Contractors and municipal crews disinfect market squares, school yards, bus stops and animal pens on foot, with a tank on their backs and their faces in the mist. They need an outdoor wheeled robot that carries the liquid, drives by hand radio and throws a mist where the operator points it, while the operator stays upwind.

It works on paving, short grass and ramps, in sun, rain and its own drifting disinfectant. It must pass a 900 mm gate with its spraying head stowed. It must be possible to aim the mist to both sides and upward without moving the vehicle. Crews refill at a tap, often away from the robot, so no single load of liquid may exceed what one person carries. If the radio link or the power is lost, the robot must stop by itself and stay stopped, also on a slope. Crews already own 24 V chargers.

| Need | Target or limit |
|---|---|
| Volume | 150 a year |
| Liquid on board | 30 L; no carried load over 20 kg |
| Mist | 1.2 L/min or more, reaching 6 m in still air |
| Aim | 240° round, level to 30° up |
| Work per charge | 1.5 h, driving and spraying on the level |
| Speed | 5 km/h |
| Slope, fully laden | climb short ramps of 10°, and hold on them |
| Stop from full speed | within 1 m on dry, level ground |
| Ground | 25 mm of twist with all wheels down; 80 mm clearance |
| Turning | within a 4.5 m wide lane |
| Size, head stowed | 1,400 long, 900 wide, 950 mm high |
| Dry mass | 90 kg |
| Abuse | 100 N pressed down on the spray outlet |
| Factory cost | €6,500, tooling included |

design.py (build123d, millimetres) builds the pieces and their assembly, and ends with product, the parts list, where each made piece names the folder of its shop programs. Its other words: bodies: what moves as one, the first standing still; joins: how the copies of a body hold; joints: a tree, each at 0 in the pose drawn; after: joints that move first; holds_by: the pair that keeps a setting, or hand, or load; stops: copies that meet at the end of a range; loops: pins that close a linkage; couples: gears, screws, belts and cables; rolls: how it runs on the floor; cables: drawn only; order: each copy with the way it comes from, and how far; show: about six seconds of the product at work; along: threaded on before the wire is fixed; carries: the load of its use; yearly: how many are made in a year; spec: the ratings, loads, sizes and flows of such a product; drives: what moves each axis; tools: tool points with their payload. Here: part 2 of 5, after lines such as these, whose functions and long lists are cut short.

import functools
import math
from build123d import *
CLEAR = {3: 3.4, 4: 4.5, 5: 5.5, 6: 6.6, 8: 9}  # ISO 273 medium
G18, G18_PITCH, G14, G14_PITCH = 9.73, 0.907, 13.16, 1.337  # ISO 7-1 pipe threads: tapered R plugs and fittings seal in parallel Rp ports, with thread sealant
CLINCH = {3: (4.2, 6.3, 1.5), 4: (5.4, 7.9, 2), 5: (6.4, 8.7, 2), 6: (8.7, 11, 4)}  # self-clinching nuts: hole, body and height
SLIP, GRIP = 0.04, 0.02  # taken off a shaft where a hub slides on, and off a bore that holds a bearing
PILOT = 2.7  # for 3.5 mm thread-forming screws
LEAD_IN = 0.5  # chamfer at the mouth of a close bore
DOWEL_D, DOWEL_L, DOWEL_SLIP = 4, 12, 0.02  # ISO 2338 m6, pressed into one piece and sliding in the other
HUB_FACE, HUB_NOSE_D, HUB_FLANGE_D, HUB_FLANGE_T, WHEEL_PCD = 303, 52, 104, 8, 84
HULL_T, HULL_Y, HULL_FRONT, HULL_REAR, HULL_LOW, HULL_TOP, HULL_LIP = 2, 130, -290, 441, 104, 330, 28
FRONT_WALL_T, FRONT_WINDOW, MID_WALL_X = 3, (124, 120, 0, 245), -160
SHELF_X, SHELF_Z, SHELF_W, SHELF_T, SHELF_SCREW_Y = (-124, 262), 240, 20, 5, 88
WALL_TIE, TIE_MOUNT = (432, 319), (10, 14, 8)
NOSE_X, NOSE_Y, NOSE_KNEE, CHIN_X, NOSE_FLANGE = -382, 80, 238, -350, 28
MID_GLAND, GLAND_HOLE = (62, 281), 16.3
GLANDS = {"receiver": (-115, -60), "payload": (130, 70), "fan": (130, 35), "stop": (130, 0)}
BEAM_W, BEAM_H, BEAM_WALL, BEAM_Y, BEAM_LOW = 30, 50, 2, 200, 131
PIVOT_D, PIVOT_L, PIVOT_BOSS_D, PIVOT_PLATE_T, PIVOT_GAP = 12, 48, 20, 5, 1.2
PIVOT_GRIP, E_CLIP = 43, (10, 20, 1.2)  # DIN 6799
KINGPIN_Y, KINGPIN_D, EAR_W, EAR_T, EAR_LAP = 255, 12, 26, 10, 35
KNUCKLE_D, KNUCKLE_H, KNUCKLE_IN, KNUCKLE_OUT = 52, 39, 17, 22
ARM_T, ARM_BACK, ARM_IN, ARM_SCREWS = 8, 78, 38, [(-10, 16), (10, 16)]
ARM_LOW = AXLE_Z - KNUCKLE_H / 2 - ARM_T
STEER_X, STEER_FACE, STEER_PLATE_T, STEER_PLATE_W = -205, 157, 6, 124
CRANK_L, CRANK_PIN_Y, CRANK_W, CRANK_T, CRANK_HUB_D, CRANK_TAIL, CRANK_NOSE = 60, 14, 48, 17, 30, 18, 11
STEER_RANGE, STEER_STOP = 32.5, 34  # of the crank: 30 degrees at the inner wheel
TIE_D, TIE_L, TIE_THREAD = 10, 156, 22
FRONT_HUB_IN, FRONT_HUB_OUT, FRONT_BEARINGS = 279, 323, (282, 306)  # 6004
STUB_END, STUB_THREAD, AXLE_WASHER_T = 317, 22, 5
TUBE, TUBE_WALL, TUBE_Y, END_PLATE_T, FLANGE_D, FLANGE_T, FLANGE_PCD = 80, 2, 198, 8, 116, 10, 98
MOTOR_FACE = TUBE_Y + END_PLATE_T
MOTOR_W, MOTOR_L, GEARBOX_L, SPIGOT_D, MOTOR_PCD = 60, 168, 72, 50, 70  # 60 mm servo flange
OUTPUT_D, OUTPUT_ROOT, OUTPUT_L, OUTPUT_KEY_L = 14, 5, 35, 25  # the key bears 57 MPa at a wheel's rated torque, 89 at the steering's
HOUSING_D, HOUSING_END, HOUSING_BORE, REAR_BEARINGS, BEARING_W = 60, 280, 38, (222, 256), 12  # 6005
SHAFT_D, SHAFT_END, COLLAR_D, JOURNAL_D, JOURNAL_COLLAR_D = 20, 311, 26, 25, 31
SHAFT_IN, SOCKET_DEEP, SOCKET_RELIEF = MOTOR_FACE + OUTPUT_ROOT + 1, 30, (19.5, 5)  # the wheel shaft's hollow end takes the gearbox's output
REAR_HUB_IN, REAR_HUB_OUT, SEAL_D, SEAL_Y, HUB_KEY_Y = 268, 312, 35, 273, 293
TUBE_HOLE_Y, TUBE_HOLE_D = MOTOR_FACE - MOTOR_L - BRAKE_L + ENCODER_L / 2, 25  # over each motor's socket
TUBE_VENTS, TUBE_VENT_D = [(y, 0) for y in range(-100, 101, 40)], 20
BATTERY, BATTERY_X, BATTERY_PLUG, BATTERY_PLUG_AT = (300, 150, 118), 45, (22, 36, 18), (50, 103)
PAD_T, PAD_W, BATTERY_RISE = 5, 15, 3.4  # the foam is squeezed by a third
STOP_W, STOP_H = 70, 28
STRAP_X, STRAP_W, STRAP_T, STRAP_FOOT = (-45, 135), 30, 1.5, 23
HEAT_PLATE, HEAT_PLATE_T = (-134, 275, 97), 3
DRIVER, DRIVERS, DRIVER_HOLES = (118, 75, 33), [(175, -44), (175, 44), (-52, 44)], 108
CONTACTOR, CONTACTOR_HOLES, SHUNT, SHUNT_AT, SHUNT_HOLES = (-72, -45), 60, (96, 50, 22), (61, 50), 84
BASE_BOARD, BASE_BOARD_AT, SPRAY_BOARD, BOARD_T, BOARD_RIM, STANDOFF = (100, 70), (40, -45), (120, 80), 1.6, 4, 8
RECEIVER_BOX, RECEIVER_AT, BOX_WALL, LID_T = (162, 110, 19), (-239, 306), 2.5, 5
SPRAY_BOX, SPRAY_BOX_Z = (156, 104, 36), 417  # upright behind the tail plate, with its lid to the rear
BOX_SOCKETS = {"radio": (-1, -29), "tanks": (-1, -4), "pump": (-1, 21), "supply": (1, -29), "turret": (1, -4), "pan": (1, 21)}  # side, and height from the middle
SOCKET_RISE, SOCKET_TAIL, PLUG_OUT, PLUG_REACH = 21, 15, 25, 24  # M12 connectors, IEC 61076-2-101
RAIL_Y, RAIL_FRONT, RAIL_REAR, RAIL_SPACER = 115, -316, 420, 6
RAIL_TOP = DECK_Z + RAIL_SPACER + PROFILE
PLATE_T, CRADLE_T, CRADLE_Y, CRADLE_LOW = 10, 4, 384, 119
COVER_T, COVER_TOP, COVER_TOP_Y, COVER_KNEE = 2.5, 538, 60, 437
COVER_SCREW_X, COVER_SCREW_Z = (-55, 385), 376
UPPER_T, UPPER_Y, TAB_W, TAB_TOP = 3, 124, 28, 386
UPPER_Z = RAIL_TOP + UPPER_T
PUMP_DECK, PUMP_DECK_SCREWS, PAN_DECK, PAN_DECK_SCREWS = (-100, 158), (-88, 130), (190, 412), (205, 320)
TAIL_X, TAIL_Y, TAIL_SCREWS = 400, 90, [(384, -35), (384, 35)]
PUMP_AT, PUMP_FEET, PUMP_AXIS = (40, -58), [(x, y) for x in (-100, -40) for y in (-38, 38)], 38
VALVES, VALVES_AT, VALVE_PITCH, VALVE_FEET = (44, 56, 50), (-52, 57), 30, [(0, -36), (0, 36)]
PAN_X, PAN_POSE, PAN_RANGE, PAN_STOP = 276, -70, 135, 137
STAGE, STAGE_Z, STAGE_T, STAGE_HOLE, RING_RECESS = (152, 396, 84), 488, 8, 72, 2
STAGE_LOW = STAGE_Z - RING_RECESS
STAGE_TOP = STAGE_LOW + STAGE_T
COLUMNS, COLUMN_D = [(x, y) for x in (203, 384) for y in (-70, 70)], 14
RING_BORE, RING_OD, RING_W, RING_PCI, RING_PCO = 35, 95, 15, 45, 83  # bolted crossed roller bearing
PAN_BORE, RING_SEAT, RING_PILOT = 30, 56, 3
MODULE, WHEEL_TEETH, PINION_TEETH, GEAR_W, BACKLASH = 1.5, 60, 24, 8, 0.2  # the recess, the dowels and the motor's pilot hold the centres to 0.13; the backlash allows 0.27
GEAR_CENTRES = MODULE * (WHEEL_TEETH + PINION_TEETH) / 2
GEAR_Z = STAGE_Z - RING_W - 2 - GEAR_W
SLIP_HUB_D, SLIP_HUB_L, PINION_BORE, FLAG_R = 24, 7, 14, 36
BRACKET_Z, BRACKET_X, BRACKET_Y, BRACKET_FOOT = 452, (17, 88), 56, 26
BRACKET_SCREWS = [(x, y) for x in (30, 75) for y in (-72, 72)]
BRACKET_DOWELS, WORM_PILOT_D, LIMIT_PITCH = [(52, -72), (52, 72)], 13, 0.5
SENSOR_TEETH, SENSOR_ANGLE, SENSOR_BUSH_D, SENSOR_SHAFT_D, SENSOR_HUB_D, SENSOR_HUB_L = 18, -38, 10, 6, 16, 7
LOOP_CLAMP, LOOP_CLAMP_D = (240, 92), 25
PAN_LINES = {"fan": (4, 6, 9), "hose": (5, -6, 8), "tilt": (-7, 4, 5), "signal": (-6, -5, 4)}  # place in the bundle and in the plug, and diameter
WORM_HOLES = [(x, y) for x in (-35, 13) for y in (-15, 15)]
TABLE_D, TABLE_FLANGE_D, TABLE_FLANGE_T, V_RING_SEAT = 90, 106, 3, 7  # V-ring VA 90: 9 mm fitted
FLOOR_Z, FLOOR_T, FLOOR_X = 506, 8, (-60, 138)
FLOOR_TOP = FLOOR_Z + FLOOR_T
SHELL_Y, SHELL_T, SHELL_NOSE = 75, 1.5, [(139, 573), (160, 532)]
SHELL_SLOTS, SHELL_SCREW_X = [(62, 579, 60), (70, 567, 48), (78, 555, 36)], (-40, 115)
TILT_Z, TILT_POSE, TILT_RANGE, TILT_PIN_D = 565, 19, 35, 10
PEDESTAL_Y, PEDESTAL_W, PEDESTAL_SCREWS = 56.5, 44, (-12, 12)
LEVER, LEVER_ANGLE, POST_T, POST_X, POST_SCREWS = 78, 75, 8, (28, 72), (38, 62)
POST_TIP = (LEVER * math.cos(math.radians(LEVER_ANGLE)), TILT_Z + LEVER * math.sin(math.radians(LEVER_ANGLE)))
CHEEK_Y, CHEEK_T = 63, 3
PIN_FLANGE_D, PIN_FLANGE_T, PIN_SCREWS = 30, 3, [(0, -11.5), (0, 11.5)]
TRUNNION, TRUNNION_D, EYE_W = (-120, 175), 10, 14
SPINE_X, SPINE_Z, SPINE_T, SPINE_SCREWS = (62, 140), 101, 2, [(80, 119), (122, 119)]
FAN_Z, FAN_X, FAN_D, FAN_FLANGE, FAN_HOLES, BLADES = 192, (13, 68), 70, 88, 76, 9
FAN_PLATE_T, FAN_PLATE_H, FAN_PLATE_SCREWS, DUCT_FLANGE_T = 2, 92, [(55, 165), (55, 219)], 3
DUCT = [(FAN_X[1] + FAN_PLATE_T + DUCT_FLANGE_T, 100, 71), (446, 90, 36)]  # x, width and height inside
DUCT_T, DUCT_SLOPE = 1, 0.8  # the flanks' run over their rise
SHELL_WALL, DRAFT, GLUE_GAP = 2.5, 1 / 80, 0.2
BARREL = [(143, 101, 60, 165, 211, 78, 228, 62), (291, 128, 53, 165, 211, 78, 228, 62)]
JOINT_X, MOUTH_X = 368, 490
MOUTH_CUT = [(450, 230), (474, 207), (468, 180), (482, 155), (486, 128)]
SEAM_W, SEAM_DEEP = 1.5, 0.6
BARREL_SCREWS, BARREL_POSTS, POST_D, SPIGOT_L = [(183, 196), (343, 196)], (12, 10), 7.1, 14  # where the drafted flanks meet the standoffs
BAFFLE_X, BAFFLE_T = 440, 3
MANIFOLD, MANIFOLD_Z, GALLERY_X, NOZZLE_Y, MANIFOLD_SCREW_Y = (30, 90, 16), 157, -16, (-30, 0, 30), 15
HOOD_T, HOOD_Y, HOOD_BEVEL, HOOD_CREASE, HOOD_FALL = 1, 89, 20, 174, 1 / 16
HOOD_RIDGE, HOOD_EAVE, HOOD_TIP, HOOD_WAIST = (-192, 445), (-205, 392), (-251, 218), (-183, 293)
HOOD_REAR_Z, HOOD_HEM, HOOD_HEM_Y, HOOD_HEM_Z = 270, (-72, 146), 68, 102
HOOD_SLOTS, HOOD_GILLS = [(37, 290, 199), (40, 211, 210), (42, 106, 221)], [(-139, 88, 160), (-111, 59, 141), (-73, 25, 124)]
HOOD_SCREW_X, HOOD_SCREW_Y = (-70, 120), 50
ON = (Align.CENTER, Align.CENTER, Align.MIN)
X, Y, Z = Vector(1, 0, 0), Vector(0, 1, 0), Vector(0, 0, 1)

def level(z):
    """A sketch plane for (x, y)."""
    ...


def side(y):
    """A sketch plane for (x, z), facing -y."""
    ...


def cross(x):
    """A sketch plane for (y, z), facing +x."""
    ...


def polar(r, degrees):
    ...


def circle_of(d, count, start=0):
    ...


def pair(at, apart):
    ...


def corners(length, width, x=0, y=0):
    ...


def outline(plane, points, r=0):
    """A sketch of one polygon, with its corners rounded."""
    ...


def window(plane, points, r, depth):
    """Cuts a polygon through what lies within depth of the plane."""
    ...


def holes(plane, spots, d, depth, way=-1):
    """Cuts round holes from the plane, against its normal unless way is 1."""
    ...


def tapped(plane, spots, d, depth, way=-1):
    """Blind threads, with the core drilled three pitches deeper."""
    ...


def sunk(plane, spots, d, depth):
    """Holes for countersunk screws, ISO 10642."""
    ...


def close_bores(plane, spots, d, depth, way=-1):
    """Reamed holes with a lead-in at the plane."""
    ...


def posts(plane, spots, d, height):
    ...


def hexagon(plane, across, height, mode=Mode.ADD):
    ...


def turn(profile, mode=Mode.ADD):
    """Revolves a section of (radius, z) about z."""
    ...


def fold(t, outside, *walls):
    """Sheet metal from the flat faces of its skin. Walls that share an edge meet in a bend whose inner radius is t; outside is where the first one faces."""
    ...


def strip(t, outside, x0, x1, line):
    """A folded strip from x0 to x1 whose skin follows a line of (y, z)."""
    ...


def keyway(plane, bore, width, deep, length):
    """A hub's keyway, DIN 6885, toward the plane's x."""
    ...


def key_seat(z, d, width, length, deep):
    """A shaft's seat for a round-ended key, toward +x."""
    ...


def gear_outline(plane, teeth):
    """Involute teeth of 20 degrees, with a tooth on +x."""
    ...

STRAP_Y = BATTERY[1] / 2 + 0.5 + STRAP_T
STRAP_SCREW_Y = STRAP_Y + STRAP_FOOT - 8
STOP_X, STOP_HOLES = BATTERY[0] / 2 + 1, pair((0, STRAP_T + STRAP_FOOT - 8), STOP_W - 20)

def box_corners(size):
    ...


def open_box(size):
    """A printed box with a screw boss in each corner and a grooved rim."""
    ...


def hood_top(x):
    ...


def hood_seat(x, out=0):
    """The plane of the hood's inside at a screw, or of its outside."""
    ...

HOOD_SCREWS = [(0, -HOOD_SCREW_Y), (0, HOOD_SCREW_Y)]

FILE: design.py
def make_hood():
    ridge = {s: [(x, s * (HOOD_Y - HOOD_BEVEL), hood_top(x)) for x in HOOD_RIDGE] for s in (-1, 1)}
    walls = [ridge[-1] + ridge[1][::-1]]
    for s in (-1, 1):
        eave = [(x, s * HOOD_Y, hood_top(x) - HOOD_BEVEL) for x in HOOD_EAVE]
        waist = [(x, s * HOOD_Y, HOOD_CREASE) for x in HOOD_WAIST]
        hem = [(x, s * HOOD_HEM_Y, HOOD_HEM_Z) for x in HOOD_HEM]
        walls += [ridge[s] + eave[::-1], eave + waist[::-1] + [(HOOD_TIP[0], s * HOOD_Y, HOOD_TIP[1])], waist + hem[::-1]]
    lean = math.hypot(HOOD_Y - HOOD_HEM_Y, HOOD_CREASE - HOOD_HEM_Z) / (HOOD_CREASE - HOOD_HEM_Z)
    with BuildPart() as hood:
        add(fold(HOOD_T, Z, *walls))
        tips = [HOOD_TIP, *[(x, HOOD_HEM_Z) for x in HOOD_HEM]]
        fillet(hood.edges().filter_by(lambda e: e.length < 1.1 * HOOD_T and any(math.dist((e.center().X, e.center().Z), tip) < 1 for tip in tips)), 5)
        for x0, x1, z in HOOD_SLOTS:
            window(side(0), corners(x1 - x0, 4.5, (x0 + x1) / 2, z), 2, HOOD_Y)
        for s in (-1, 1):
            facet = Plane((0, s * HOOD_Y, HOOD_CREASE), X, X.cross(Vector(0, s * (HOOD_Y - HOOD_HEM_Y), HOOD_CREASE - HOOD_HEM_Z)))
            for x0, x1, z in HOOD_GILLS:
                window(facet, corners(x1 - x0, 4.5, (x0 + x1) / 2, (z - HOOD_CREASE) * lean), 2, HOOD_T)
        for x in HOOD_SCREW_X:
            holes(hood_seat(x, 1), HOOD_SCREWS, CLEAR[4] + 1, HOOD_T)
    return hood.part


def octagon(x, wall=0):
    """The section of barrel and muzzle, which narrow toward the mouth."""
    _, low, low_y, foot, head, y, top, top_y = BARREL[x >= BARREL[1][0]]
    less = wall + (x - BARREL[0][0]) * DRAFT
    half = [(low_y - 0.5 * less, low + less), (y - less, foot + 0.3 * less), (y - less, head - 0.4 * less), (top_y - 0.4 * less, top - less)]
    return outline(cross(x), half + [(-v, z) for v, z in half[::-1]])


SPIGOT_END, STEP_IN = JOINT_X + SPIGOT_L, SHELL_WALL + GLUE_GAP
BARREL_HOLLOW = [(BARREL[0][0], SHELL_WALL), (BARREL[1][0], SHELL_WALL), (JOINT_X - 8, SHELL_WALL), (JOINT_X - 2, STEP_IN + 2), (SPIGOT_END, STEP_IN + 2)]
MUZZLE_HOLLOW = [(JOINT_X, SHELL_WALL), (BAFFLE_X, SHELL_WALL)]


def barrel_blank():
    with BuildPart() as barrel:
        loft([octagon(x) for x in (BARREL[0][0], BARREL[1][0], JOINT_X - SEAM_W)], ruled=True)
        loft([octagon(x, SEAM_DEEP) for x in (JOINT_X - SEAM_W, JOINT_X)], ruled=True)  # the seam's groove
        loft([octagon(x, STEP_IN) for x in (JOINT_X, SPIGOT_END)], ruled=True)
        loft([octagon(*row) for row in BARREL_HOLLOW], ruled=True, mode=Mode.SUBTRACT)
    return barrel.part


def make_barrel():
    with BuildPart() as barrel:
        add(barrel_blank())
        holes(side(-HOOD_Y), BARREL_SCREWS, CLEAR[4], 2 * HOOD_Y)
    return barrel.part


def duct_section(width, height):
    """The upper half of the duct's six sides, as (y, z) from its axis."""
    top = width / 2 - DUCT_SLOPE * height / 2
    return [(-width / 2, 0), (-top, height / 2), (top, height / 2), (width / 2, 0)]


def make_muzzle():
    front = BAFFLE_X + BAFFLE_T
    with BuildPart() as muzzle:
        loft([octagon(JOINT_X), octagon(MOUTH_X)], ruled=True)
        loft([octagon(*row) for row in MUZZLE_HOLLOW], ruled=True, mode=Mode.SUBTRACT)
        loft([octagon(front, SHELL_WALL + 0.6), octagon(MOUTH_X, SHELL_WALL + 0.6 - 2 * DRAFT * (MOUTH_X - front))], ruled=True, mode=Mode.SUBTRACT)
        # The baffle carries the duct's end and the manifold
        way = duct_section(DUCT[-1][1] + 4 * DUCT_T, DUCT[-1][2] + 3.5 * DUCT_T)
        extrude(outline(cross(BAFFLE_X), [(y, FAN_Z + z) for y, z in way] + [(-y, FAN_Z - z) for y, z in way[1:3]], 2), BAFFLE_T, dir=X, mode=Mode.SUBTRACT)
        holes(cross(BAFFLE_X), [(y, MANIFOLD_Z) for y in NOZZLE_Y], 17, BAFFLE_T, 1)
        holes(cross(BAFFLE_X), [(s * MANIFOLD_SCREW_Y, MANIFOLD_Z) for s in (-1, 1)], CLEAR[4], BAFFLE_T, 1)
        window(side(0), MOUTH_CUT + [(MOUTH_X + 10, MOUTH_CUT[-1][1]), (MOUTH_X + 10, MOUTH_CUT[0][1])], 0, HOOD_Y)
    return muzzle.part


# ---------------------------------------------------------------- front axle and steering
def box_tube(width, height, wall, length):
    """A hollow section along x, EN 10219."""
    extrude(outline(Plane.YZ, corners(width, height), 2 * wall), length / 2, both=True)
    extrude(outline(Plane.YZ, corners(width - 2 * wall, height - 2 * wall), wall), length / 2, both=True, mode=Mode.SUBTRACT)


def make_front_beam():
    with BuildPart() as beam:
        box_tube(BEAM_W, BEAM_H, BEAM_WALL, 2 * BEAM_Y)
        holes(side(-BEAM_W / 2), [(0, 0)], PIVOT_BOSS_D, BEAM_W)
    return beam.part


def make_pivot_boss():
    """Welded through the beam and dressed flush."""
    with BuildPart() as boss:
        Cylinder(PIVOT_BOSS_D / 2, BEAM_W, align=ON)
        close_bores(level(BEAM_W), [(0, 0)], PIVOT_D + 2, BEAM_W)
    return boss.part


def make_pivot_plate():
    """One before the beam and one behind it, between the nose's sides."""
    with BuildPart() as plate:
        Box(2 * (NOSE_Y - HULL_T), BEAM_H, PIVOT_PLATE_T, align=ON)
        close_bores(level(PIVOT_PLATE_T), [(0, 0)], PIVOT_D, PIVOT_PLATE_T)
    return plate.part


def make_kingpin_ear():
    back = BEAM_Y - EAR_LAP - KINGPIN_Y
    with BuildPart() as ear:
        with BuildSketch():
            Circle(EAR_W / 2)
            Polygon((0, -EAR_W / 2), (0, EAR_W / 2), (back, EAR_W / 2 - 4), (back, 4 - EAR_W / 2), align=None)
        extrude(amount=EAR_T)
        close_bores(level(EAR_T), [(0, 0)], KINGPIN_D, EAR_T)
    return ear.part


def stub_thread(end):
    """The M12 end of a wheel's shaft, behind its relief."""
    return [(SHAFT_D / 2 - 0.5, end), (4.6, end), (4.6, end + 3), (6, end + 3), (6, end + STUB_THREAD - 1.5), (4.5, end + STUB_THREAD), (0, end + STUB_THREAD)]


KNUCKLE = [(0, -KNUCKLE_IN), (KNUCKLE_D / 2 - 1, -KNUCKLE_IN), (KNUCKLE_D / 2, 1 - KNUCKLE_IN), (KNUCKLE_D / 2, KNUCKLE_OUT - 1), (KNUCKLE_D / 2 - 1, KNUCKLE_OUT), (COLLAR_D / 2, KNUCKLE_OUT),
           (COLLAR_D / 2, FRONT_BEARINGS[0] - KINGPIN_Y), (SHAFT_D / 2, FRONT_BEARINGS[0] - KINGPIN_Y), (SHAFT_D / 2, STUB_END - KINGPIN_Y - 0.5), *stub_thread(STUB_END - KINGPIN_Y)]
BUSH_D = KINGPIN_D + 2


def make_knuckle():
    """The stub axle lies along z, the kingpin along x."""
    with BuildPart() as knuckle:
        turn(KNUCKLE)
        Box(KNUCKLE_H, 2 * KNUCKLE_D, 400, mode=Mode.INTERSECT)
        close_bores(cross(KNUCKLE_H / 2), [(0, 0)], BUSH_D, KNUCKLE_H)
        tapped(cross(-KNUCKLE_H / 2), ARM_SCREWS, 6, 14, 1)
    return knuckle.part


def make_steering_arm():
    """x points back and y to the wheel."""
    with BuildPart() as arm:
        extrude(outline(Plane.XY, [(-17, 23), (-17, -14), (6, -17), (ARM_BACK + 3, -ARM_IN - 15), (ARM_BACK + 15, -ARM_IN + 4), (24, 10), (17, 23)], 6), ARM_T / 2, both=True)
        holes(level(ARM_T / 2), [(0, 0)], BUSH_D, ARM_T)
        holes(level(ARM_T / 2), ARM_SCREWS, CLEAR[6], ARM_T)
        holes(level(ARM_T / 2), [(ARM_BACK, -ARM_IN)], 8, ARM_T)
    return arm.part


def circlip_groove(bore, groove, z):
    """DIN 472, 1.85 wide."""
    return [(bore / 2, z + 1.85), (groove / 2, z + 1.85), (groove / 2, z), (bore / 2, z)]


def hub_flange(zero):
    back, face, r = HUB_FACE - HUB_FLANGE_T - zero, HUB_FACE - zero, HUB_FLANGE_D / 2
    return [(HUB_NOSE_D / 2, back), (r - 0.5, back), (r, back + 0.5), (r, face - 0.5), (r - 0.5, face), (HUB_NOSE_D / 2, face)]


FRONT_HUB_L = FRONT_HUB_OUT - FRONT_HUB_IN
FRONT_HUB_OUTSIDE = [(HUB_NOSE_D / 2 - 1, 0), (HUB_NOSE_D / 2, 1), *hub_flange(FRONT_HUB_IN), (HUB_NOSE_D / 2, FRONT_HUB_L - 1), (HUB_NOSE_D / 2 - 1, FRONT_HUB_L)]
FRONT_HUB_BORE = [(21.5, FRONT_HUB_L), ((42 - GRIP) / 2, FRONT_HUB_L - 0.5), ((42 - GRIP) / 2, FRONT_BEARINGS[0] - FRONT_HUB_IN), (18, FRONT_BEARINGS[0] - FRONT_HUB_IN), (18, 0)]
FRONT_GROOVE = (42 - GRIP, 44.5, FRONT_BEARINGS[1] + 12 - FRONT_HUB_IN)


def make_front_hub():
    with BuildPart() as hub:
        turn(FRONT_HUB_OUTSIDE + FRONT_HUB_BORE[:2] + circlip_groove(*FRONT_GROOVE) + FRONT_HUB_BORE[2:])
        holes(level(HUB_FACE - FRONT_HUB_IN), circle_of(WHEEL_PCD, 3), 8, HUB_FLANGE_T)
    return hub.part


SPACER_L = FRONT_BEARINGS[1] - FRONT_BEARINGS[0] - 12


def make_bearing_spacer():
    with BuildPart() as spacer:
        Cylinder(COLLAR_D / 2, SPACER_L, align=ON)
        holes(Plane.XY, [(0, 0)], SHAFT_D + 0.2, SPACER_L, 1)
    return spacer.part


STOP_ON_CRANK = Vector(-40, CRANK_W / 2 + 5).rotate(Axis.Z, -STEER_STOP)  # the middle of an M6 head that touches the crank's flank
CRANK_STOPS = [(STOP_ON_CRANK.X, s * STOP_ON_CRANK.Y) for s in (-1, 1)]
MOTOR_SCREWS = circle_of(MOTOR_PCD, 4, 45)


def make_steering_plate():
    front, back = HULL_FRONT + FRONT_WALL_T - STEER_X, MID_WALL_X - STEER_X
    with BuildPart() as plate:
        extrude(outline(Plane.XY, corners(back - front, STEER_PLATE_W, (front + back) / 2)), STEER_PLATE_T, dir=-Z)
        holes(Plane.XY, [(0, 0)], SPIGOT_D + 0.3, STEER_PLATE_T)
        holes(Plane.XY, CRANK_STOPS, 6, STEER_PLATE_T)
        sunk(Plane((0, 0, -STEER_PLATE_T), X, -Z), MOTOR_SCREWS, 5, STEER_PLATE_T)
    return plate.part


CRANK_H, CRANK_DROP = STEER_FACE - OUTPUT_ROOT - ARM_LOW, ARM_LOW - (STEER_FACE - OUTPUT_L - 1)  # its hub covers the whole key
CRANK_PINS = [(-CRANK_L, s * CRANK_PIN_Y) for s in (-1, 1)]
CRANK_OUTLINE, CRANK_R = corners(CRANK_L + CRANK_NOSE + CRANK_TAIL, CRANK_W, (CRANK_TAIL - CRANK_L - CRANK_NOSE) / 2), 10


def make_steering_crank():
    with BuildPart() as crank:
        extrude(outline(Plane.XY, CRANK_OUTLINE, CRANK_R), CRANK_T, dir=Z)
        posts(level(-CRANK_DROP), [(0, 0)], CRANK_HUB_D, CRANK_DROP + CRANK_H)
        close_bores(level(CRANK_H), [(0, 0)], OUTPUT_D, CRANK_DROP + CRANK_H)
        keyway(level(-CRANK_DROP), OUTPUT_D, 5, 2.3, CRANK_DROP + CRANK_H)
        holes(Plane.XY, CRANK_PINS, 8, CRANK_T, 1)
    return crank.part


TIE_END = [(3, TIE_L / 2), (4, TIE_L / 2 - 1), (4, TIE_L / 2 - TIE_THREAD), (3.1, TIE_L / 2 - TIE_THREAD), (3.1, TIE_L / 2 - TIE_THREAD - 3), (TIE_D / 2, TIE_L / 2 - TIE_THREAD - 3)]


def make_tie_rod():
    with BuildPart() as rod:
        turn([(0, TIE_L / 2), *TIE_END, *[(r, -z) for r, z in TIE_END[::-1]], (0, -TIE_L / 2)])
    return rod.part


# ---------------------------------------------------------------- rear axle
def make_axle_tube():
    with BuildPart() as tube:
        box_tube(TUBE, TUBE, TUBE_WALL, 2 * TUBE_Y)
        holes(level(TUBE / 2), [(-TUBE_HOLE_Y, 0), (TUBE_HOLE_Y, 0)], TUBE_HOLE_D, TUBE_WALL)
        holes(side(-TUBE / 2), TUBE_VENTS, TUBE_VENT_D, TUBE)
    return tube.part


FLANGE_BOLTS = circle_of(FLANGE_PCD, 4)


def make_axle_end_plate():
    with BuildPart() as plate:
        Cylinder(FLANGE_D / 2, END_PLATE_T, align=ON)
        window(Plane.XY, corners(MOTOR_W + 4, MOTOR_W + 4), 4, END_PLATE_T)
        holes(Plane.XY, FLANGE_BOLTS, 6, END_PLATE_T, 1)
    return plate.part


HOUSING_L, HOUSING_SEAT = HOUSING_END - MOTOR_FACE, REAR_BEARINGS[0] - MOTOR_FACE
HOUSING_OUTSIDE = [(FLANGE_D / 2 - 0.5, 0), (FLANGE_D / 2, 0.5), (FLANGE_D / 2, FLANGE_T - 0.5), (FLANGE_D / 2 - 0.5, FLANGE_T), (HOUSING_D / 2, FLANGE_T), (HOUSING_D / 2, HOUSING_L - 1), (HOUSING_D / 2 - 1, HOUSING_L)]
HOUSING_INSIDE = [(24, HOUSING_L), (23.5, HOUSING_L - 1), (23.5, HOUSING_SEAT), (HOUSING_BORE / 2, HOUSING_SEAT)]
HOUSING_PILOT = [(HOUSING_BORE / 2, 4), (SPIGOT_D / 2, 4), (SPIGOT_D / 2, 0.5), (SPIGOT_D / 2 + 0.5, 0)]
HOUSING_GROOVE = (47, 49.5, REAR_BEARINGS[1] + BEARING_W - MOTOR_FACE)


def make_axle_housing():
    """Its flange is bedded on the end plate with flange sealant."""
    with BuildPart() as housing:
        turn(HOUSING_OUTSIDE + HOUSING_INSIDE[:2] + circlip_groove(*HOUSING_GROOVE) + HOUSING_INSIDE[2:] + HOUSING_PILOT)
        holes(Plane.XY, FLANGE_BOLTS, CLEAR[6] + 0.4, FLANGE_T, 1)
        holes(Plane.XY, MOTOR_SCREWS, CLEAR[5], FLANGE_T, 1)
    return housing.part


SEAT_R, LEAD_R = (JOURNAL_D + GRIP / 2) / 2, JOURNAL_D / 2 - 0.1
WHEEL_SHAFT = [(r, y - SHAFT_IN) for r, y in [
    (LEAD_R - 0.5, SHAFT_IN), (LEAD_R, SHAFT_IN + 0.5), (LEAD_R, REAR_BEARINGS[0] - 1), (SEAT_R, REAR_BEARINGS[0]),
    (SEAT_R, REAR_BEARINGS[0] + BEARING_W), (JOURNAL_COLLAR_D / 2, REAR_BEARINGS[0] + BEARING_W), (JOURNAL_COLLAR_D / 2, REAR_BEARINGS[1]), (SEAT_R, REAR_BEARINGS[1]), (SEAT_R, REAR_HUB_IN - 1.5),
    (SEAT_R - 0.5, REAR_HUB_IN - 0.5), ((SHAFT_D - SLIP) / 2, REAR_HUB_IN - 0.5), ((SHAFT_D - SLIP) / 2, SHAFT_END - 0.5), *stub_thread(SHAFT_END)]]
SOCKET_END = SOCKET_DEEP + SOCKET_RELIEF[1]
SOCKET_DRILL, SOCKET_FLOOR = OUTPUT_D - 0.3, SOCKET_END + 2
SHAFT_SOCKET = [(0, SOCKET_FLOOR), (SOCKET_DRILL / 2, SOCKET_FLOOR), (SOCKET_DRILL / 2, SOCKET_END), (SOCKET_RELIEF[0] / 2, SOCKET_END), (SOCKET_RELIEF[0] / 2, SOCKET_DEEP), (OUTPUT_D / 2, SOCKET_DEEP),
                (OUTPUT_D / 2, LEAD_IN), (OUTPUT_D / 2 + LEAD_IN, 0)]
HUB_KEY = (HUB_KEY_Y - SHAFT_IN, SHAFT_D, 6, 28, 3.5)  # place, shaft, width, length, depth


def make_wheel_shaft():
    with BuildPart() as shaft:
        turn(WHEEL_SHAFT + SHAFT_SOCKET)
        keyway(Plane.XY, OUTPUT_D, 5, 2.3, SOCKET_DEEP)  # slotted into the relief
        key_seat(*HUB_KEY)
    return shaft.part


REAR_HUB_L, SEAL_LAND = REAR_HUB_OUT - REAR_HUB_IN, 20  # 4.3 mm of wall stay over the keyway's corners
REAR_HUB_OUTSIDE = [(JOURNAL_COLLAR_D / 2, 0), (SEAL_D / 2, 4), (SEAL_D / 2, SEAL_LAND), (HUB_NOSE_D / 2 - 1, SEAL_LAND), (HUB_NOSE_D / 2, SEAL_LAND + 1), *hub_flange(REAR_HUB_IN),
                    (HUB_NOSE_D / 2, REAR_HUB_L - 1), (HUB_NOSE_D / 2 - 1, REAR_HUB_L)]
REAR_HUB_BORE = [(SHAFT_D / 2 + 0.5, REAR_HUB_L), (SHAFT_D / 2, REAR_HUB_L - 0.5), (SHAFT_D / 2, 0.5), (SHAFT_D / 2 + 0.5, 0)]


def make_rear_hub():
    with BuildPart() as hub:
        turn(REAR_HUB_OUTSIDE + REAR_HUB_BORE)
        keyway(Plane.XY, SHAFT_D, 6, 2.8, REAR_HUB_L)
        holes(level(HUB_FACE - REAR_HUB_IN), circle_of(WHEEL_PCD, 3), 8, HUB_FLANGE_T)
    return hub.part


# ---------------------------------------------------------------- battery, electrics and decks
def board_holes(size, x=0, y=0):
    return corners(size[0] - 2 * BOARD_RIM, size[1] - 2 * BOARD_RIM, x, y)


HEAT_PLATE_SCREWS = [(x, s * SHELF_SCREW_Y) for x in SHELF_X for s in (-1, 1)]
UNIT_SCREWS = [spot for at in DRIVERS for spot in pair(at, DRIVER_HOLES)] + pair(CONTACTOR, CONTACTOR_HOLES) + pair(SHUNT_AT, SHUNT_HOLES)


def make_heat_plate():
    x0, x1, half = HEAT_PLATE
    with BuildPart() as plate:
        extrude(outline(Plane.XY, corners(x1 - x0, 2 * half, (x0 + x1) / 2), 5), HEAT_PLATE_T, dir=Z)
        holes(Plane.XY, HEAT_PLATE_SCREWS, CLEAR[5] + 1, HEAT_PLATE_T, 1)
        holes(Plane.XY, UNIT_SCREWS, CLINCH[4][0], HEAT_PLATE_T, 1)
        holes(Plane.XY, board_holes(BASE_BOARD, *BASE_BOARD_AT), CLINCH[3][0], HEAT_PLATE_T, 1)
    return plate.part


def make_battery_pad():
    with BuildPart() as pad:
        extrude(outline(Plane.XY, corners(BATTERY[0] - 8, BATTERY[1] - 8), 6), PAD_T, dir=Z)
        window(Plane.XY, corners(BATTERY[0] - 8 - 2 * PAD_W, BATTERY[1] - 8 - 2 * PAD_W), 6, PAD_T)
    return pad.part


def make_battery_stop():
    """Its foot points to +y, away from the battery."""
    with BuildPart() as stop:
        add(strip(STRAP_T, Z, -STOP_W / 2, STOP_W / 2, [(STRAP_T + STRAP_FOOT, STRAP_T), (STRAP_T, STRAP_T), (STRAP_T, STOP_H)]))
        holes(Plane.XY, STOP_HOLES, CLINCH[4][0], STRAP_T, 1)
    return stop.part


def make_battery_strap():
    top = BATTERY_RISE + BATTERY[2] + STRAP_T
    half = [(STRAP_Y + STRAP_FOOT, STRAP_T), (STRAP_Y, STRAP_T), (STRAP_Y, top)]
    with BuildPart() as strap:
        add(strip(STRAP_T, Z, -STRAP_W / 2, STRAP_W / 2, half + [(-y, z) for y, z in half[::-1]]))
        holes(Plane.XY, [(0, -STRAP_SCREW_Y), (0, STRAP_SCREW_Y)], CLINCH[4][0], STRAP_T, 1)
    return strap.part


def bare_board(size):
    with BuildPart() as board:
        Box(*size, BOARD_T, align=ON)
        holes(Plane.XY, board_holes(size), 3.2, BOARD_T, 1)
    return board.part


def make_base_board():
    return bare_board(BASE_BOARD)


def make_spray_board():
    return bare_board(SPRAY_BOARD)


BOARD_BOSS = 8


def make_spray_box():
    """Its corner bosses take the lid's screws from one side and the tail plate's from the other."""
    with BuildPart() as box:
        open_box(SPRAY_BOX)
        holes(Plane.XY, box_corners(SPRAY_BOX), PILOT, 13, 1)
        posts(Plane.XY, board_holes(SPRAY_BOARD), 8, BOX_WALL + BOARD_BOSS)
        holes(level(BOX_WALL + BOARD_BOSS), board_holes(SPRAY_BOARD), 2.3, 9)
        for end, y in BOX_SOCKETS.values():
            holes(cross(end * SPRAY_BOX[0] / 2), [(y, SOCKET_RISE)], GLAND_HOLE, BOX_WALL, -end)
    return box.part


def make_spray_lid():
    with BuildPart() as lid:
        extrude(outline(Plane.XY, corners(*SPRAY_BOX[:2]), 5), LID_T, dir=Z)
        holes(Plane.XY, box_corners(SPRAY_BOX), 3.9, LID_T, 1)
    return lid.part


def upper_deck(span, screws, tab_x):
    """A plate across both rails, with a tab at each side for the cover."""
    y, a, b = HULL_Y - COVER_T, tab_x - TAB_W / 2, tab_x + TAB_W / 2
    edge = [(span[0], UPPER_Y), (a - 4, UPPER_Y), (a - 4, y - 10), (a, y - 10), (a, y), (b, y), (b, y - 10), (b + 4, y - 10), (b + 4, UPPER_Y), (span[1], UPPER_Y)]
    plate = [(x, v, RAIL_TOP) for x, v in edge] + [(x, -v, RAIL_TOP) for x, v in edge[::-1]]
    add(fold(UPPER_T, -Z, plate, *[[(a, s * y, RAIL_TOP), (b, s * y, RAIL_TOP), (b, s * y, TAB_TOP), (a, s * y, TAB_TOP)] for s in (-1, 1)]))
    holes(level(UPPER_Z), [(x, s * RAIL_Y) for x in screws for s in (-1, 1)], CLEAR[5], UPPER_T)
    holes(side(-y), [(tab_x, COVER_SCREW_Z)], CLINCH[4][0], 2 * y)


PUMP_SCREWS = [(PUMP_AT[0] + x, PUMP_AT[1] + y) for x, y in PUMP_FEET]
VALVE_SCREWS = [(VALVES_AT[0] + x, VALVES_AT[1] + y) for x, y in VALVE_FEET]


def make_pump_deck():
    with BuildPart() as deck:
        upper_deck(PUMP_DECK, PUMP_DECK_SCREWS, COVER_SCREW_X[0])
        holes(level(UPPER_Z), PUMP_SCREWS + VALVE_SCREWS, CLINCH[4][0], UPPER_T)
        window(level(UPPER_Z), corners(32, 102, *GLANDS["fan"]), 12, UPPER_T)
    return deck.part


def make_pan_deck():
    with BuildPart() as deck:
        upper_deck(PAN_DECK, PAN_DECK_SCREWS, COVER_SCREW_X[1])
        holes(level(UPPER_Z), COLUMNS + [(LOOP_CLAMP[0], RAIL_Y)], CLEAR[5], UPPER_T)
        holes(level(UPPER_Z), TAIL_SCREWS, CLINCH[4][0], UPPER_T)
    return deck.part


# ---------------------------------------------------------------- pan stage
def tapped_rod(d, length):
    """A round bar with an M5 thread in each end."""
    Cylinder(d / 2, length, align=ON)
    tapped(Plane.XY, [(0, 0)], 5, 12, 1)
    tapped(level(length), [(0, 0)], 5, 12)


COLUMN_L = STAGE_LOW - UPPER_Z


def make_column():
    with BuildPart() as column:
        tapped_rod(COLUMN_D, COLUMN_L)
    return column.part

RING_SCREWS = circle_of(RING_PCO, 8)


def make_stage_plate():
    x0, x1, half = STAGE
    with BuildPart() as plate:
        extrude(outline(Plane.XY, corners(x1 - x0, 2 * half, (x0 + x1) / 2 - PAN_X), 8), STAGE_T, dir=Z)
        holes(Plane.XY, [(0, 0)], STAGE_HOLE, STAGE_T, 1)
        holes(Plane.XY, [(0, 0)], RING_OD + SLIP, RING_RECESS, 1)  # the bearing's pilot
        holes(Plane.XY, BRACKET_DOWELS, DOWEL_D, STAGE_T, 1)
        holes(Plane.XY, RING_SCREWS, 4, STAGE_T, 1)
        holes(Plane.XY, BRACKET_SCREWS, CLEAR[4] + 1, STAGE_T, 1)
        holes(Plane.XY, [(x - PAN_X, y) for x, y in COLUMNS], CLEAR[5], STAGE_T, 1)
    return plate.part


WORM_SCREWS = [(GEAR_CENTRES + y, -x) for x, y in WORM_HOLES]
LIMIT_SWITCHES = [polar(FLAG_R, s * (180 - PAN_RANGE)) for s in (-1, 1)]
SENSOR_AT = polar(MODULE * (WHEEL_TEETH + SENSOR_TEETH) / 2, SENSOR_ANGLE)
PAN_STOPS = [polar(FLAG_R, s * (180 - PAN_STOP - 2 * math.degrees(math.asin(5 / FLAG_R)))) for s in (-1, 1)]


def make_motor_bracket():
    half = [(BRACKET_Y + BRACKET_FOOT, STAGE_LOW - UPPER_T), (BRACKET_Y + UPPER_T, STAGE_LOW - UPPER_T), (BRACKET_Y + UPPER_T, BRACKET_Z)]
    web = level(BRACKET_Z + UPPER_T)
    with BuildPart() as bracket:
        add(strip(UPPER_T, -Z, *BRACKET_X, half + [(-y, z) for y, z in half[::-1]]))
        holes(level(STAGE_LOW), BRACKET_SCREWS, CLINCH[4][0], UPPER_T)
        close_bores(level(STAGE_LOW), BRACKET_DOWELS, DOWEL_D + DOWEL_SLIP, UPPER_T)  # these and the two pilots are reamed in one jig, after folding
        close_bores(level(BRACKET_Z), [(GEAR_CENTRES, 0)], WORM_PILOT_D, UPPER_T, 1)
        close_bores(level(BRACKET_Z), [SENSOR_AT], SENSOR_BUSH_D + DOWEL_SLIP, UPPER_T, 1)
        holes(web, WORM_SCREWS, CLEAR[4], UPPER_T)
        holes(web, LIMIT_SWITCHES, 5, UPPER_T)
        holes(web, PAN_STOPS, CLINCH[6][0], UPPER_T)
    return bracket.part


def ring_pilot(z, way):
    """The spigot in the bearing's bore, and the face that bears on its inner ring."""
    r = (RING_BORE - SLIP) / 2
    return [(RING_SEAT / 2, z), (r, z), (r, z + way * (RING_PILOT - 0.5)), (r - 0.5, z + way * RING_PILOT)]


WHEEL_SCREWS, TABLE_SCREWS = circle_of(RING_PCI, 4), circle_of(RING_PCI, 4, 45)
WHEEL_BOSS = STAGE_Z - RING_W - GEAR_Z


def make_pan_wheel():
    with BuildPart() as wheel:
        extrude(gear_outline(Plane.XY, WHEEL_TEETH), GEAR_W, dir=Z)
        turn([(0, 0), (RING_SEAT / 2, 0), *ring_pilot(WHEEL_BOSS, 1), (0, WHEEL_BOSS + RING_PILOT)])
        holes(Plane.XY, [(0, 0)], PAN_BORE, WHEEL_BOSS + RING_PILOT, 1)
        holes(Plane.XY, WHEEL_SCREWS, CLEAR[4], WHEEL_BOSS, 1)
        holes(Plane.XY, [(-FLAG_R, 0)], 6, GEAR_W, 1)
    return wheel.part


def make_pan_pinion():
    with BuildPart() as pinion:
        extrude(gear_outline(Plane.XY, PINION_TEETH), GEAR_W, dir=Z)
        close_bores(Plane.XY, [(0, 0)], PINION_BORE, GEAR_W, 1)
    return pinion.part


SENSOR_GEAR_L, SENSOR_SCREW_Z = GEAR_W + SENSOR_HUB_L, GEAR_W + SENSOR_HUB_L / 2


def make_sensor_gear():
    """Runs on the pan wheel, so that the angle stays known when the slip hub gives way."""
    with BuildPart() as gear:
        extrude(gear_outline(Plane.XY, SENSOR_TEETH), GEAR_W, dir=Z)
        Cylinder(SENSOR_HUB_D / 2, SENSOR_GEAR_L, align=ON)
        holes(Plane.XY, [(0, 0)], SENSOR_SHAFT_D, SENSOR_GEAR_L, 1)
        holes(cross(SENSOR_HUB_D / 2), [(0, SENSOR_SCREW_Z)], 3, SENSOR_HUB_D / 2)
    return gear.part


TABLE_H = FLOOR_Z - STAGE_Z
TURNTABLE = [*ring_pilot(0, -1)[::-1], (RING_SEAT / 2, V_RING_SEAT), (TABLE_D / 2 - 1, V_RING_SEAT), (TABLE_D / 2, V_RING_SEAT + 1), (TABLE_D / 2, TABLE_H - TABLE_FLANGE_T), (TABLE_FLANGE_D / 2, TABLE_H - TABLE_FLANGE_T),
             (TABLE_FLANGE_D / 2, TABLE_H - 1), (TABLE_FLANGE_D / 2 - 1, TABLE_H)]


def make_turntable():
    with BuildPart() as table:
        turn(TURNTABLE + [(PAN_BORE / 2, TABLE_H), (PAN_BORE / 2, -RING_PILOT)])
        holes(level(TABLE_H), TABLE_SCREWS, CLEAR[4], TABLE_H)
    return table.part


# ---------------------------------------------------------------- tilt
FLOOR_Y = SHELL_Y - SHELL_T
FLOOR_SCREWS = [(x, s * PEDESTAL_Y) for x in PEDESTAL_SCREWS for s in (-1, 1)] + [(x, 0) for x in POST_SCREWS]
PEDESTAL_DOWELS, DOWEL_SEAT = [(0, -PEDESTAL_Y), (0, PEDESTAL_Y)], 8


def make_turret_floor():
    with BuildPart() as floor:
        extrude(outline(Plane.XY, corners(FLOOR_X[1] - FLOOR_X[0], 2 * FLOOR_Y, sum(FLOOR_X) / 2), 4), FLOOR_T, dir=Z)
        window(Plane.XY, corners(44, 104, 102), 8, FLOOR_T)  # lets spray and rain drain
        holes(Plane.XY, [(0, 0)], PAN_BORE + 2 * GLUE_GAP, FLOOR_T, 1)  # the cable sleeve is bonded in with sealant
        holes(Plane.XY, TABLE_SCREWS, CLEAR[4], FLOOR_T, 1)
        holes(Plane.XY, PEDESTAL_DOWELS, DOWEL_D, FLOOR_T, 1)
        sunk(Plane(Vector(), X, -Z), FLOOR_SCREWS, 5, FLOOR_T)
        for s in (-1, 1):
            tapped(side(s * FLOOR_Y), [(x, FLOOR_T / 2) for x in SHELL_SCREW_X], 4, 9, s)
    return floor.part


def make_tilt_pedestal():
    rise = TILT_Z - FLOOR_TOP
    with BuildPart() as pedestal:
        with BuildSketch():
            Circle(15)
            Polygon((-15, 0), (-PEDESTAL_W / 2, -rise), (PEDESTAL_W / 2, -rise), (15, 0), align=None)
        extrude(amount=PLATE_T / 2, both=True)
        close_bores(level(PLATE_T / 2), [(0, 0)], TILT_PIN_D + 2, PLATE_T)
        close_bores(side(-rise), [(0, 0)], DOWEL_D + DOWEL_SLIP, DOWEL_SEAT)
        tapped(side(-rise), [(x, 0) for x in PEDESTAL_SCREWS], 5, 14)
    return pedestal.part


def make_tilt_post():
    x, z = POST_TIP[0], POST_TIP[1] - FLOOR_TOP
    with BuildPart() as post:
        with BuildSketch():
            Polygon((POST_X[0], 0), (POST_X[1], 0), (POST_X[1], 12), (x + 9, z), (x - 9, z), (POST_X[0], 30), align=None)
            with Locations((x, z)):
                Circle(9)
        extrude(amount=POST_T / 2, both=True)
        close_bores(level(POST_T / 2), [(x, z)], 8, POST_T)
        tapped(side(0), [(x, 0) for x in POST_SCREWS], 5, 14)
    return post.part


TILT_PIN_L = CHEEK_Y + CHEEK_T - PEDESTAL_Y + PLATE_T / 2 + 0.8
TILT_PIN = [(0, -TILT_PIN_L), (TILT_PIN_D / 2 - 0.8, -TILT_PIN_L), ((TILT_PIN_D - SLIP) / 2, 0.8 - TILT_PIN_L), ((TILT_PIN_D - SLIP) / 2, 0), (PIN_FLANGE_D / 2, 0), (PIN_FLANGE_D / 2, PIN_FLANGE_T), (0, PIN_FLANGE_T)]


def make_tilt_pin():
    with BuildPart() as pin:
        turn(TILT_PIN)
        holes(Plane.XY, PIN_SCREWS, CLEAR[3], PIN_FLANGE_T, 1)
    return pin.part


def make_trunnion_rod():
    with BuildPart() as rod:
        tapped_rod(TRUNNION_D, 2 * CHEEK_Y)
    return rod.part


SLEEVE_D, SLEEVE_WALL, SLEEVE_L = 14, 1.5, CHEEK_Y - EYE_W / 2 - 0.5


def make_trunnion_sleeve():
    with BuildPart() as tube:
        Cylinder(SLEEVE_D / 2, SLEEVE_L, align=ON)
        holes(Plane.XY, [(0, 0)], SLEEVE_D - 2 * SLEEVE_WALL, SLEEVE_L, 1)
    return tube.part


# ---------------------------------------------------------------- air and liquid in the cannon
def make_spine():
    top = SPINE_SCREWS[0][1] + 9
    with BuildPart() as spine:
        add(strip(SPINE_T, -Y, *SPINE_X, [(-CHEEK_Y, top), (-CHEEK_Y, SPINE_Z), (CHEEK_Y, SPINE_Z), (CHEEK_Y, top)]))
        holes(side(-CHEEK_Y), SPINE_SCREWS, CLINCH[4][0], 2 * CHEEK_Y)
    return spine.part


FAN_SCREWS = corners(FAN_HOLES, FAN_HOLES)
FAN_HOLES_AT = [(y, FAN_Z + z) for y, z in FAN_SCREWS]


def make_fan_plate():
    x, back, low, high = FAN_X[1] + FAN_PLATE_T, FAN_PLATE_SCREWS[0][0] - 9, FAN_Z - FAN_PLATE_H / 2, FAN_Z + FAN_PLATE_H / 2
    line = [(back, -CHEEK_Y), (x, -CHEEK_Y), (x, CHEEK_Y), (back, CHEEK_Y)]
    with BuildPart() as plate:
        add(fold(FAN_PLATE_T, -Y, *[[(*a, low), (*b, low), (*b, high), (*a, high)] for a, b in zip(line, line[1:])]))
        holes(cross(x), [(0, FAN_Z)], FAN_D + 1, FAN_PLATE_T)
        holes(cross(x), FAN_HOLES_AT, CLEAR[4], FAN_PLATE_T)
        holes(side(-CHEEK_Y), FAN_PLATE_SCREWS, CLINCH[4][0], 2 * CHEEK_Y)
    return plate.part


def make_duct_half():
    """Two of them are welded along their open corners, and to the flange."""
    inlet, outlet = [[(x, y, z) for y, z in duct_section(width, height)] for x, width, height in DUCT]
    with BuildPart() as half:
        add(fold(DUCT_T, -Z, *[[inlet[k], inlet[k + 1], outlet[k + 1], outlet[k]] for k in (1, 0, 2)]))
    return half.part


def make_duct_flange():
    with BuildPart() as flange:
        extrude(outline(Plane.XY, corners(DUCT[0][1] + 10, FAN_FLANGE + 2), 6), DUCT_FLANGE_T, dir=Z)
        holes(Plane.XY, [(0, 0)], FAN_D, DUCT_FLANGE_T, 1)
        holes(Plane.XY, FAN_SCREWS, CLEAR[4], DUCT_FLANGE_T, 1)
    return flange.part


GUARD_T = 1.2


def make_fan_guard():
    with BuildPart() as guard:
        with BuildSketch():
            RectangleRounded(FAN_FLANGE, FAN_FLANGE, 6)
            for y in range(-28, 29, 8):
                with Locations((0, y)):
                    SlotOverall(round(2 * math.sqrt((FAN_D / 2 + 1) ** 2 - y * y)) - 2, 6, mode=Mode.SUBTRACT)
        extrude(amount=GUARD_T)
        holes(Plane.XY, FAN_SCREWS, CLEAR[4], GUARD_T, 1)
    return guard.part


GALLERY_D, PORT_L, PLUG_L, MANIFOLD_TAP = 8.8, 9.5, 8, 6  # ports Rp 1/8, plugs DIN 906


def make_manifold():
    """Its face on the baffle is x = 0."""
    depth, length, height = MANIFOLD
    with BuildPart() as block:
        with Locations((-depth / 2, 0, 0)):
            Box(depth, length, height)
        holes(side(-length / 2), [(GALLERY_X, 0)], GALLERY_D, length)
        for s in (-1, 1):
            holes(side(s * length / 2), [(GALLERY_X, 0)], G18, PORT_L, s)
        for face, spots, way, reach in ((cross(0), [(y, 0) for y in NOZZLE_Y], -1, -GALLERY_X), (cross(-depth), [(0, 0)], 1, depth + GALLERY_X)):
            holes(face, spots, GALLERY_D, reach, way)
            holes(face, spots, G18, PORT_L, way)
        tapped(cross(0), [(s * MANIFOLD_SCREW_Y, 0) for s in (-1, 1)], 4, MANIFOLD_TAP)
    return block.part


# ---------------------------------------------------------------- standard parts
CAP_HEAD = {3: 5.5, 4: 7, 5: 8.5, 6: 10, 8: 13}
NUT = {8: (13, 4), 10: (16, 11.4), 12: (18, 14.4)}  # across flats and height


@functools.cache
def make_screw(size):
    """ISO 4762 cap, ISO 7380 button, ISO 10642 countersunk, ISO 4026 set and thread-forming screws, by their names."""
    kind, (d, length) = size.split()[0], map(float, size.split()[1].lstrip("M").split("x"))
    r = d / 2
    head = {"ISO4762": [(CAP_HEAD.get(d, 0) / 2, 0), (CAP_HEAD.get(d, 0) / 2, 0.9 * d), (CAP_HEAD.get(d, 0) / 2 - 0.1 * d, d)], "ISO7380": [(0.95 * d, 0), (0.95 * d, 0.1 * d), (0.75 * d, 0.36 * d), (0.4 * d, 0.55 * d)],
            "ISO10642": [(1.12 * d, 0)], "ISO4026": [], "TAPPING": [(0.95 * d, 0), (0.95 * d, 0.45 * d), (0.65 * d, 0.8 * d)]}[kind]
    shank = [(0, -length), (0.8 * r, -length), (r, 0.12 * d - length), (r, -0.62 * d if kind == "ISO10642" else 0)]
    top = head[-1][1] if head else 0
    with BuildPart() as screw:
        turn(shank + head + [(0, top)])
        hexagon(level(top - 0.4 * d), (0.8 if kind == "ISO4762" else 0.5) * d, d, Mode.SUBTRACT)
    return screw.part


@functools.cache
def make_nut(d, across=None, height=None):
    across, height = (across, height) if across else NUT[d]
    with BuildPart() as nut:
        hexagon(Plane.XY, across, height)
        holes(Plane.XY, [(0, 0)], d, height, 1)
    return nut.part


@functools.cache
def make_ring(bore, d, height):
    """Washers, spacers and the inner rings of bearings."""
    with BuildPart() as ring:
        turn(corners((d - bore) / 2, height, (d + bore) / 4, height / 2))
    return ring.part


def make_clinch_nut(d):
    hole, body, height = CLINCH[d]
    with BuildPart() as nut:
        turn([(d / 2, -0.9), (hole / 2, -0.9), (hole / 2, 0), (body / 2, 0), (body / 2, height), (d / 2, height)])
    return nut.part


def make_outer_ring(inner, d, width):
    """With its balls and shields."""
    r, race = inner / 2 + 0.15, d / 2 - 3.5
    with BuildPart() as ring:
        turn([(r, 0.3), (race, 0.3), (race, 0), (d / 2, 0), (d / 2, width), (race, width), (race, width - 0.3), (r, width - 0.3)])
    return ring.part


def make_circlip(bore, groove):
    with BuildPart() as clip:
        with BuildSketch():
            Circle(groove / 2)
            with Locations((0.8, 0)):
                Circle(bore / 2 - 2.4, mode=Mode.SUBTRACT)
            with Locations((bore / 2, 0)):
                Rectangle(12, 12, mode=Mode.SUBTRACT)
        extrude(amount=1.75)
    return clip.part


def make_shaft_seal():
    r = SEAL_D / 2
    with BuildPart() as seal:
        turn([(r, 7), (r, 1), (r + 2.5, 1), (r + 2.5, 5), (21.5, 5), (21.5, 0), (23.5, 0), (23.5, 7)])
    return seal.part


def make_v_ring():
    r, height = 0.97 * TABLE_D / 2, FLOOR_Z - TABLE_FLANGE_T - STAGE_TOP
    with BuildPart() as ring:
        turn([(r, height), (r, 2.5), (r + 5, 0), (r + 6, 0), (r + 2.5, 3), (r + 6, 3), (r + 4.5, height)])
    return ring.part


def make_key(width, length):
    with BuildPart() as key:
        with BuildSketch():
            SlotOverall(length, width)
        extrude(amount=width)
    return key.part


def make_bush(bore, length, flange):
    r = bore / 2 + 0.02
    with BuildPart() as bush:
        turn([(r, 1), (flange / 2, 1), (flange / 2, 0), (bore / 2 + 1, 0), (bore / 2 + 1, 1.8 - length), (bore / 2 + 0.6, 1 - length), (r, 1 - length)])
    return bush.part


def make_shoulder_screw(d, length, thread, tail, head, high):
    r = (d - SLIP) / 2
    with BuildPart() as screw:
        turn([(0, high), (head / 2, high), (head / 2, 0), (r, 0), (r, 0.5 - length), (r - 0.5, -length), (thread / 2, -length), (thread / 2, -length - tail), (0, -length - tail)])
        hexagon(level(high / 2), d / 2, high, Mode.SUBTRACT)
    return screw.part


def make_hammer_nut():
    """Drawn turned, in a groove along x."""
    with BuildPart() as nut:
        turn([(2.5, 1.3), (3, 1.3), (3, 0), (5, 0), (5, -1.7), (3.6, -3.1), (2.5, -3.1)])
        Box(5.8, 12, 8, mode=Mode.INTERSECT)
    return nut.part


HEXAGON_STANDOFF_MALE_M = 3  # both threads, major diameter
HEXAGON_STANDOFF_MALE_PITCH = 0.5  # thread pitch
HEXAGON_STANDOFF_MALE_L = 8  # length of the hexagon, the height that it gives
HEXAGON_STANDOFF_MALE_STUD = 6  # stud length
HEXAGON_STANDOFF_MALE_AF = 5.5  # width across flats
HEXAGON_STANDOFF_MALE_DEPTH = 6  # female thread depth


def make_hexagon_standoff_male_standoff():
    up, down = (Align.CENTER, Align.CENTER, Align.MIN), (Align.CENTER, Align.CENTER, Align.MAX)
    with BuildPart() as standoff:
        Cylinder(0.59 * HEXAGON_STANDOFF_MALE_AF, HEXAGON_STANDOFF_MALE_L, align=up)
        chamfer(standoff.edges().filter_by(GeomType.CIRCLE), 0.08 * HEXAGON_STANDOFF_MALE_AF)  # turned ends, which cut the hexagon's corners
        with BuildSketch():
            RegularPolygon(HEXAGON_STANDOFF_MALE_AF / 2, 6, major_radius=False, rotation=30)
        extrude(amount=HEXAGON_STANDOFF_MALE_L, mode=Mode.INTERSECT)
        with Locations((0, 0, HEXAGON_STANDOFF_MALE_L)):
            Cylinder(HEXAGON_STANDOFF_MALE_M / 2, HEXAGON_STANDOFF_MALE_DEPTH, align=down, mode=Mode.SUBTRACT)  # female thread, at its major diameter
        Cylinder(HEXAGON_STANDOFF_MALE_M / 2 - 0.65 * HEXAGON_STANDOFF_MALE_PITCH, 1.5 * HEXAGON_STANDOFF_MALE_PITCH, align=down)  # undercut
        with Locations((0, 0, -1.5 * HEXAGON_STANDOFF_MALE_PITCH)):
            Cylinder(HEXAGON_STANDOFF_MALE_M / 2, HEXAGON_STANDOFF_MALE_STUD - 1.5 * HEXAGON_STANDOFF_MALE_PITCH, align=down)  # stud
        chamfer(standoff.edges().group_by(Axis.Z)[0], 0.6 * HEXAGON_STANDOFF_MALE_PITCH)
    return standoff.part


def make_dowel(d, length):
    with BuildPart() as dowel:
        Cylinder(d / 2, length, align=ON)
        chamfer(dowel.edges().filter_by(GeomType.CIRCLE), d / 10)
    return dowel.part


def make_diamond_pin():
    """Its head bears on two lands 1 mm wide, and lets the holes' distance along y differ by 0.12. Its lands are set along x, and retaining compound holds the shank."""
    r, head = (DOWEL_D - SLIP) / 2, DOWEL_L - STAGE_T
    with BuildPart() as pin:
        turn([(0, 0), (r - 0.4, 0), (r, 0.4), (r, head), (0, head)])
        extrude(outline(Plane.XY, [(r, -0.5), (r, 0.5), (0, r - 0.3), (-r, 0.5), (-r, -0.5), (0, 0.3 - r)]), head, dir=Z, mode=Mode.INTERSECT)
        posts(level(head), [(0, 0)], DOWEL_D - DOWEL_SLIP, STAGE_T)
    return pin.part


def make_pivot_pin():
    r, root, end = (PIVOT_D - SLIP) / 2, E_CLIP[0] / 2, -PIVOT_GRIP - E_CLIP[2] - 0.05
    with BuildPart() as pin:
        turn([(0, 3), (8, 3), (8, 0), (r, 0), (r, -PIVOT_GRIP), (root, -PIVOT_GRIP), (root, end), (r, end), (r, 1 - PIVOT_L), (r - 1, -PIVOT_L), (0, -PIVOT_L)])
    return pin.part


def make_e_clip():
    """Open toward +x."""
    groove, d, thickness = E_CLIP
    with BuildPart() as clip:
        add(make_ring(groove, d, thickness))
        window(Plane.XY, corners(d, 0.85 * groove, d / 2), 0, thickness)
    return clip.part


def make_tie_mount():
    with BuildPart() as mount:
        Box(*TIE_MOUNT, align=ON)
        holes(Plane.XY, [(0, 0)], 4, TIE_MOUNT[2], 1)
        window(side(0), corners(4, 1.6, 0, TIE_MOUNT[2] - 1.8), 0, TIE_MOUNT[1])  # the tie's way
    return mount.part


def make_loop_clamp():
    """The bundle runs along x; the foot points to +y."""
    r, reach = LOOP_CLAMP_D / 2, RAIL_Y - LOOP_CLAMP[1]
    with BuildPart() as clamp:
        posts(cross(-6), [(0, r + 1.5)], LOOP_CLAMP_D + 3, 12)
        extrude(outline(Plane.XY, corners(12, reach + 6, 0, (reach + 6) / 2)), 3, dir=Z)
        holes(cross(6), [(0, r + 1.5)], LOOP_CLAMP_D, 12)
        holes(Plane.XY, [(0, reach)], CLEAR[5], 3, 1)
    return clamp.part


def make_sleeve_plug():
    """Seals the pan bore and grips the lines, which pass through its holes."""
    r = PAN_BORE / 2 - 1
    with BuildPart() as plug:
        turn([(0, -14), (r - 1, -14), (r + 1, -11), (r + 1, 0), (r + 3, 0), (r + 3, 3), (0, 3)])
        for x, y, d in PAN_LINES.values():
            holes(level(3), [(x, y)], d, 17)
    return plug.part


def make_gland():
    with BuildPart() as gland:
        turn([(4.5, -8), (8, -8), (8, 0), (7.6, 0), (7.6, 6), (10.5, 6), (10.5, 19), (7.6, 25), (4.5, 25)])
        hexagon(Plane.XY, 19, 3.5)
        holes(level(4), [(0, 0)], 9, 5)
    return gland.part


ROD_END_FEMALE_D = 8  # bore in the ball (H7)
ROD_END_FEMALE_TH = 8  # thread
ROD_END_FEMALE_B = 12  # ball width
ROD_END_FEMALE_C = 9  # eye width
ROD_END_FEMALE_HEAD = 22  # eye diameter
ROD_END_FEMALE_BALL = 15.88  # ball diameter
ROD_END_FEMALE_H = 36  # ball's centre to the end of the shank
ROD_END_FEMALE_TL = 16  # thread length
ROD_END_FEMALE_NECK = 12.5  # shank diameter
ROD_END_FEMALE_AF = 14  # hexagon across flats
ROD_END_FEMALE_HEX = 5  # hexagon length
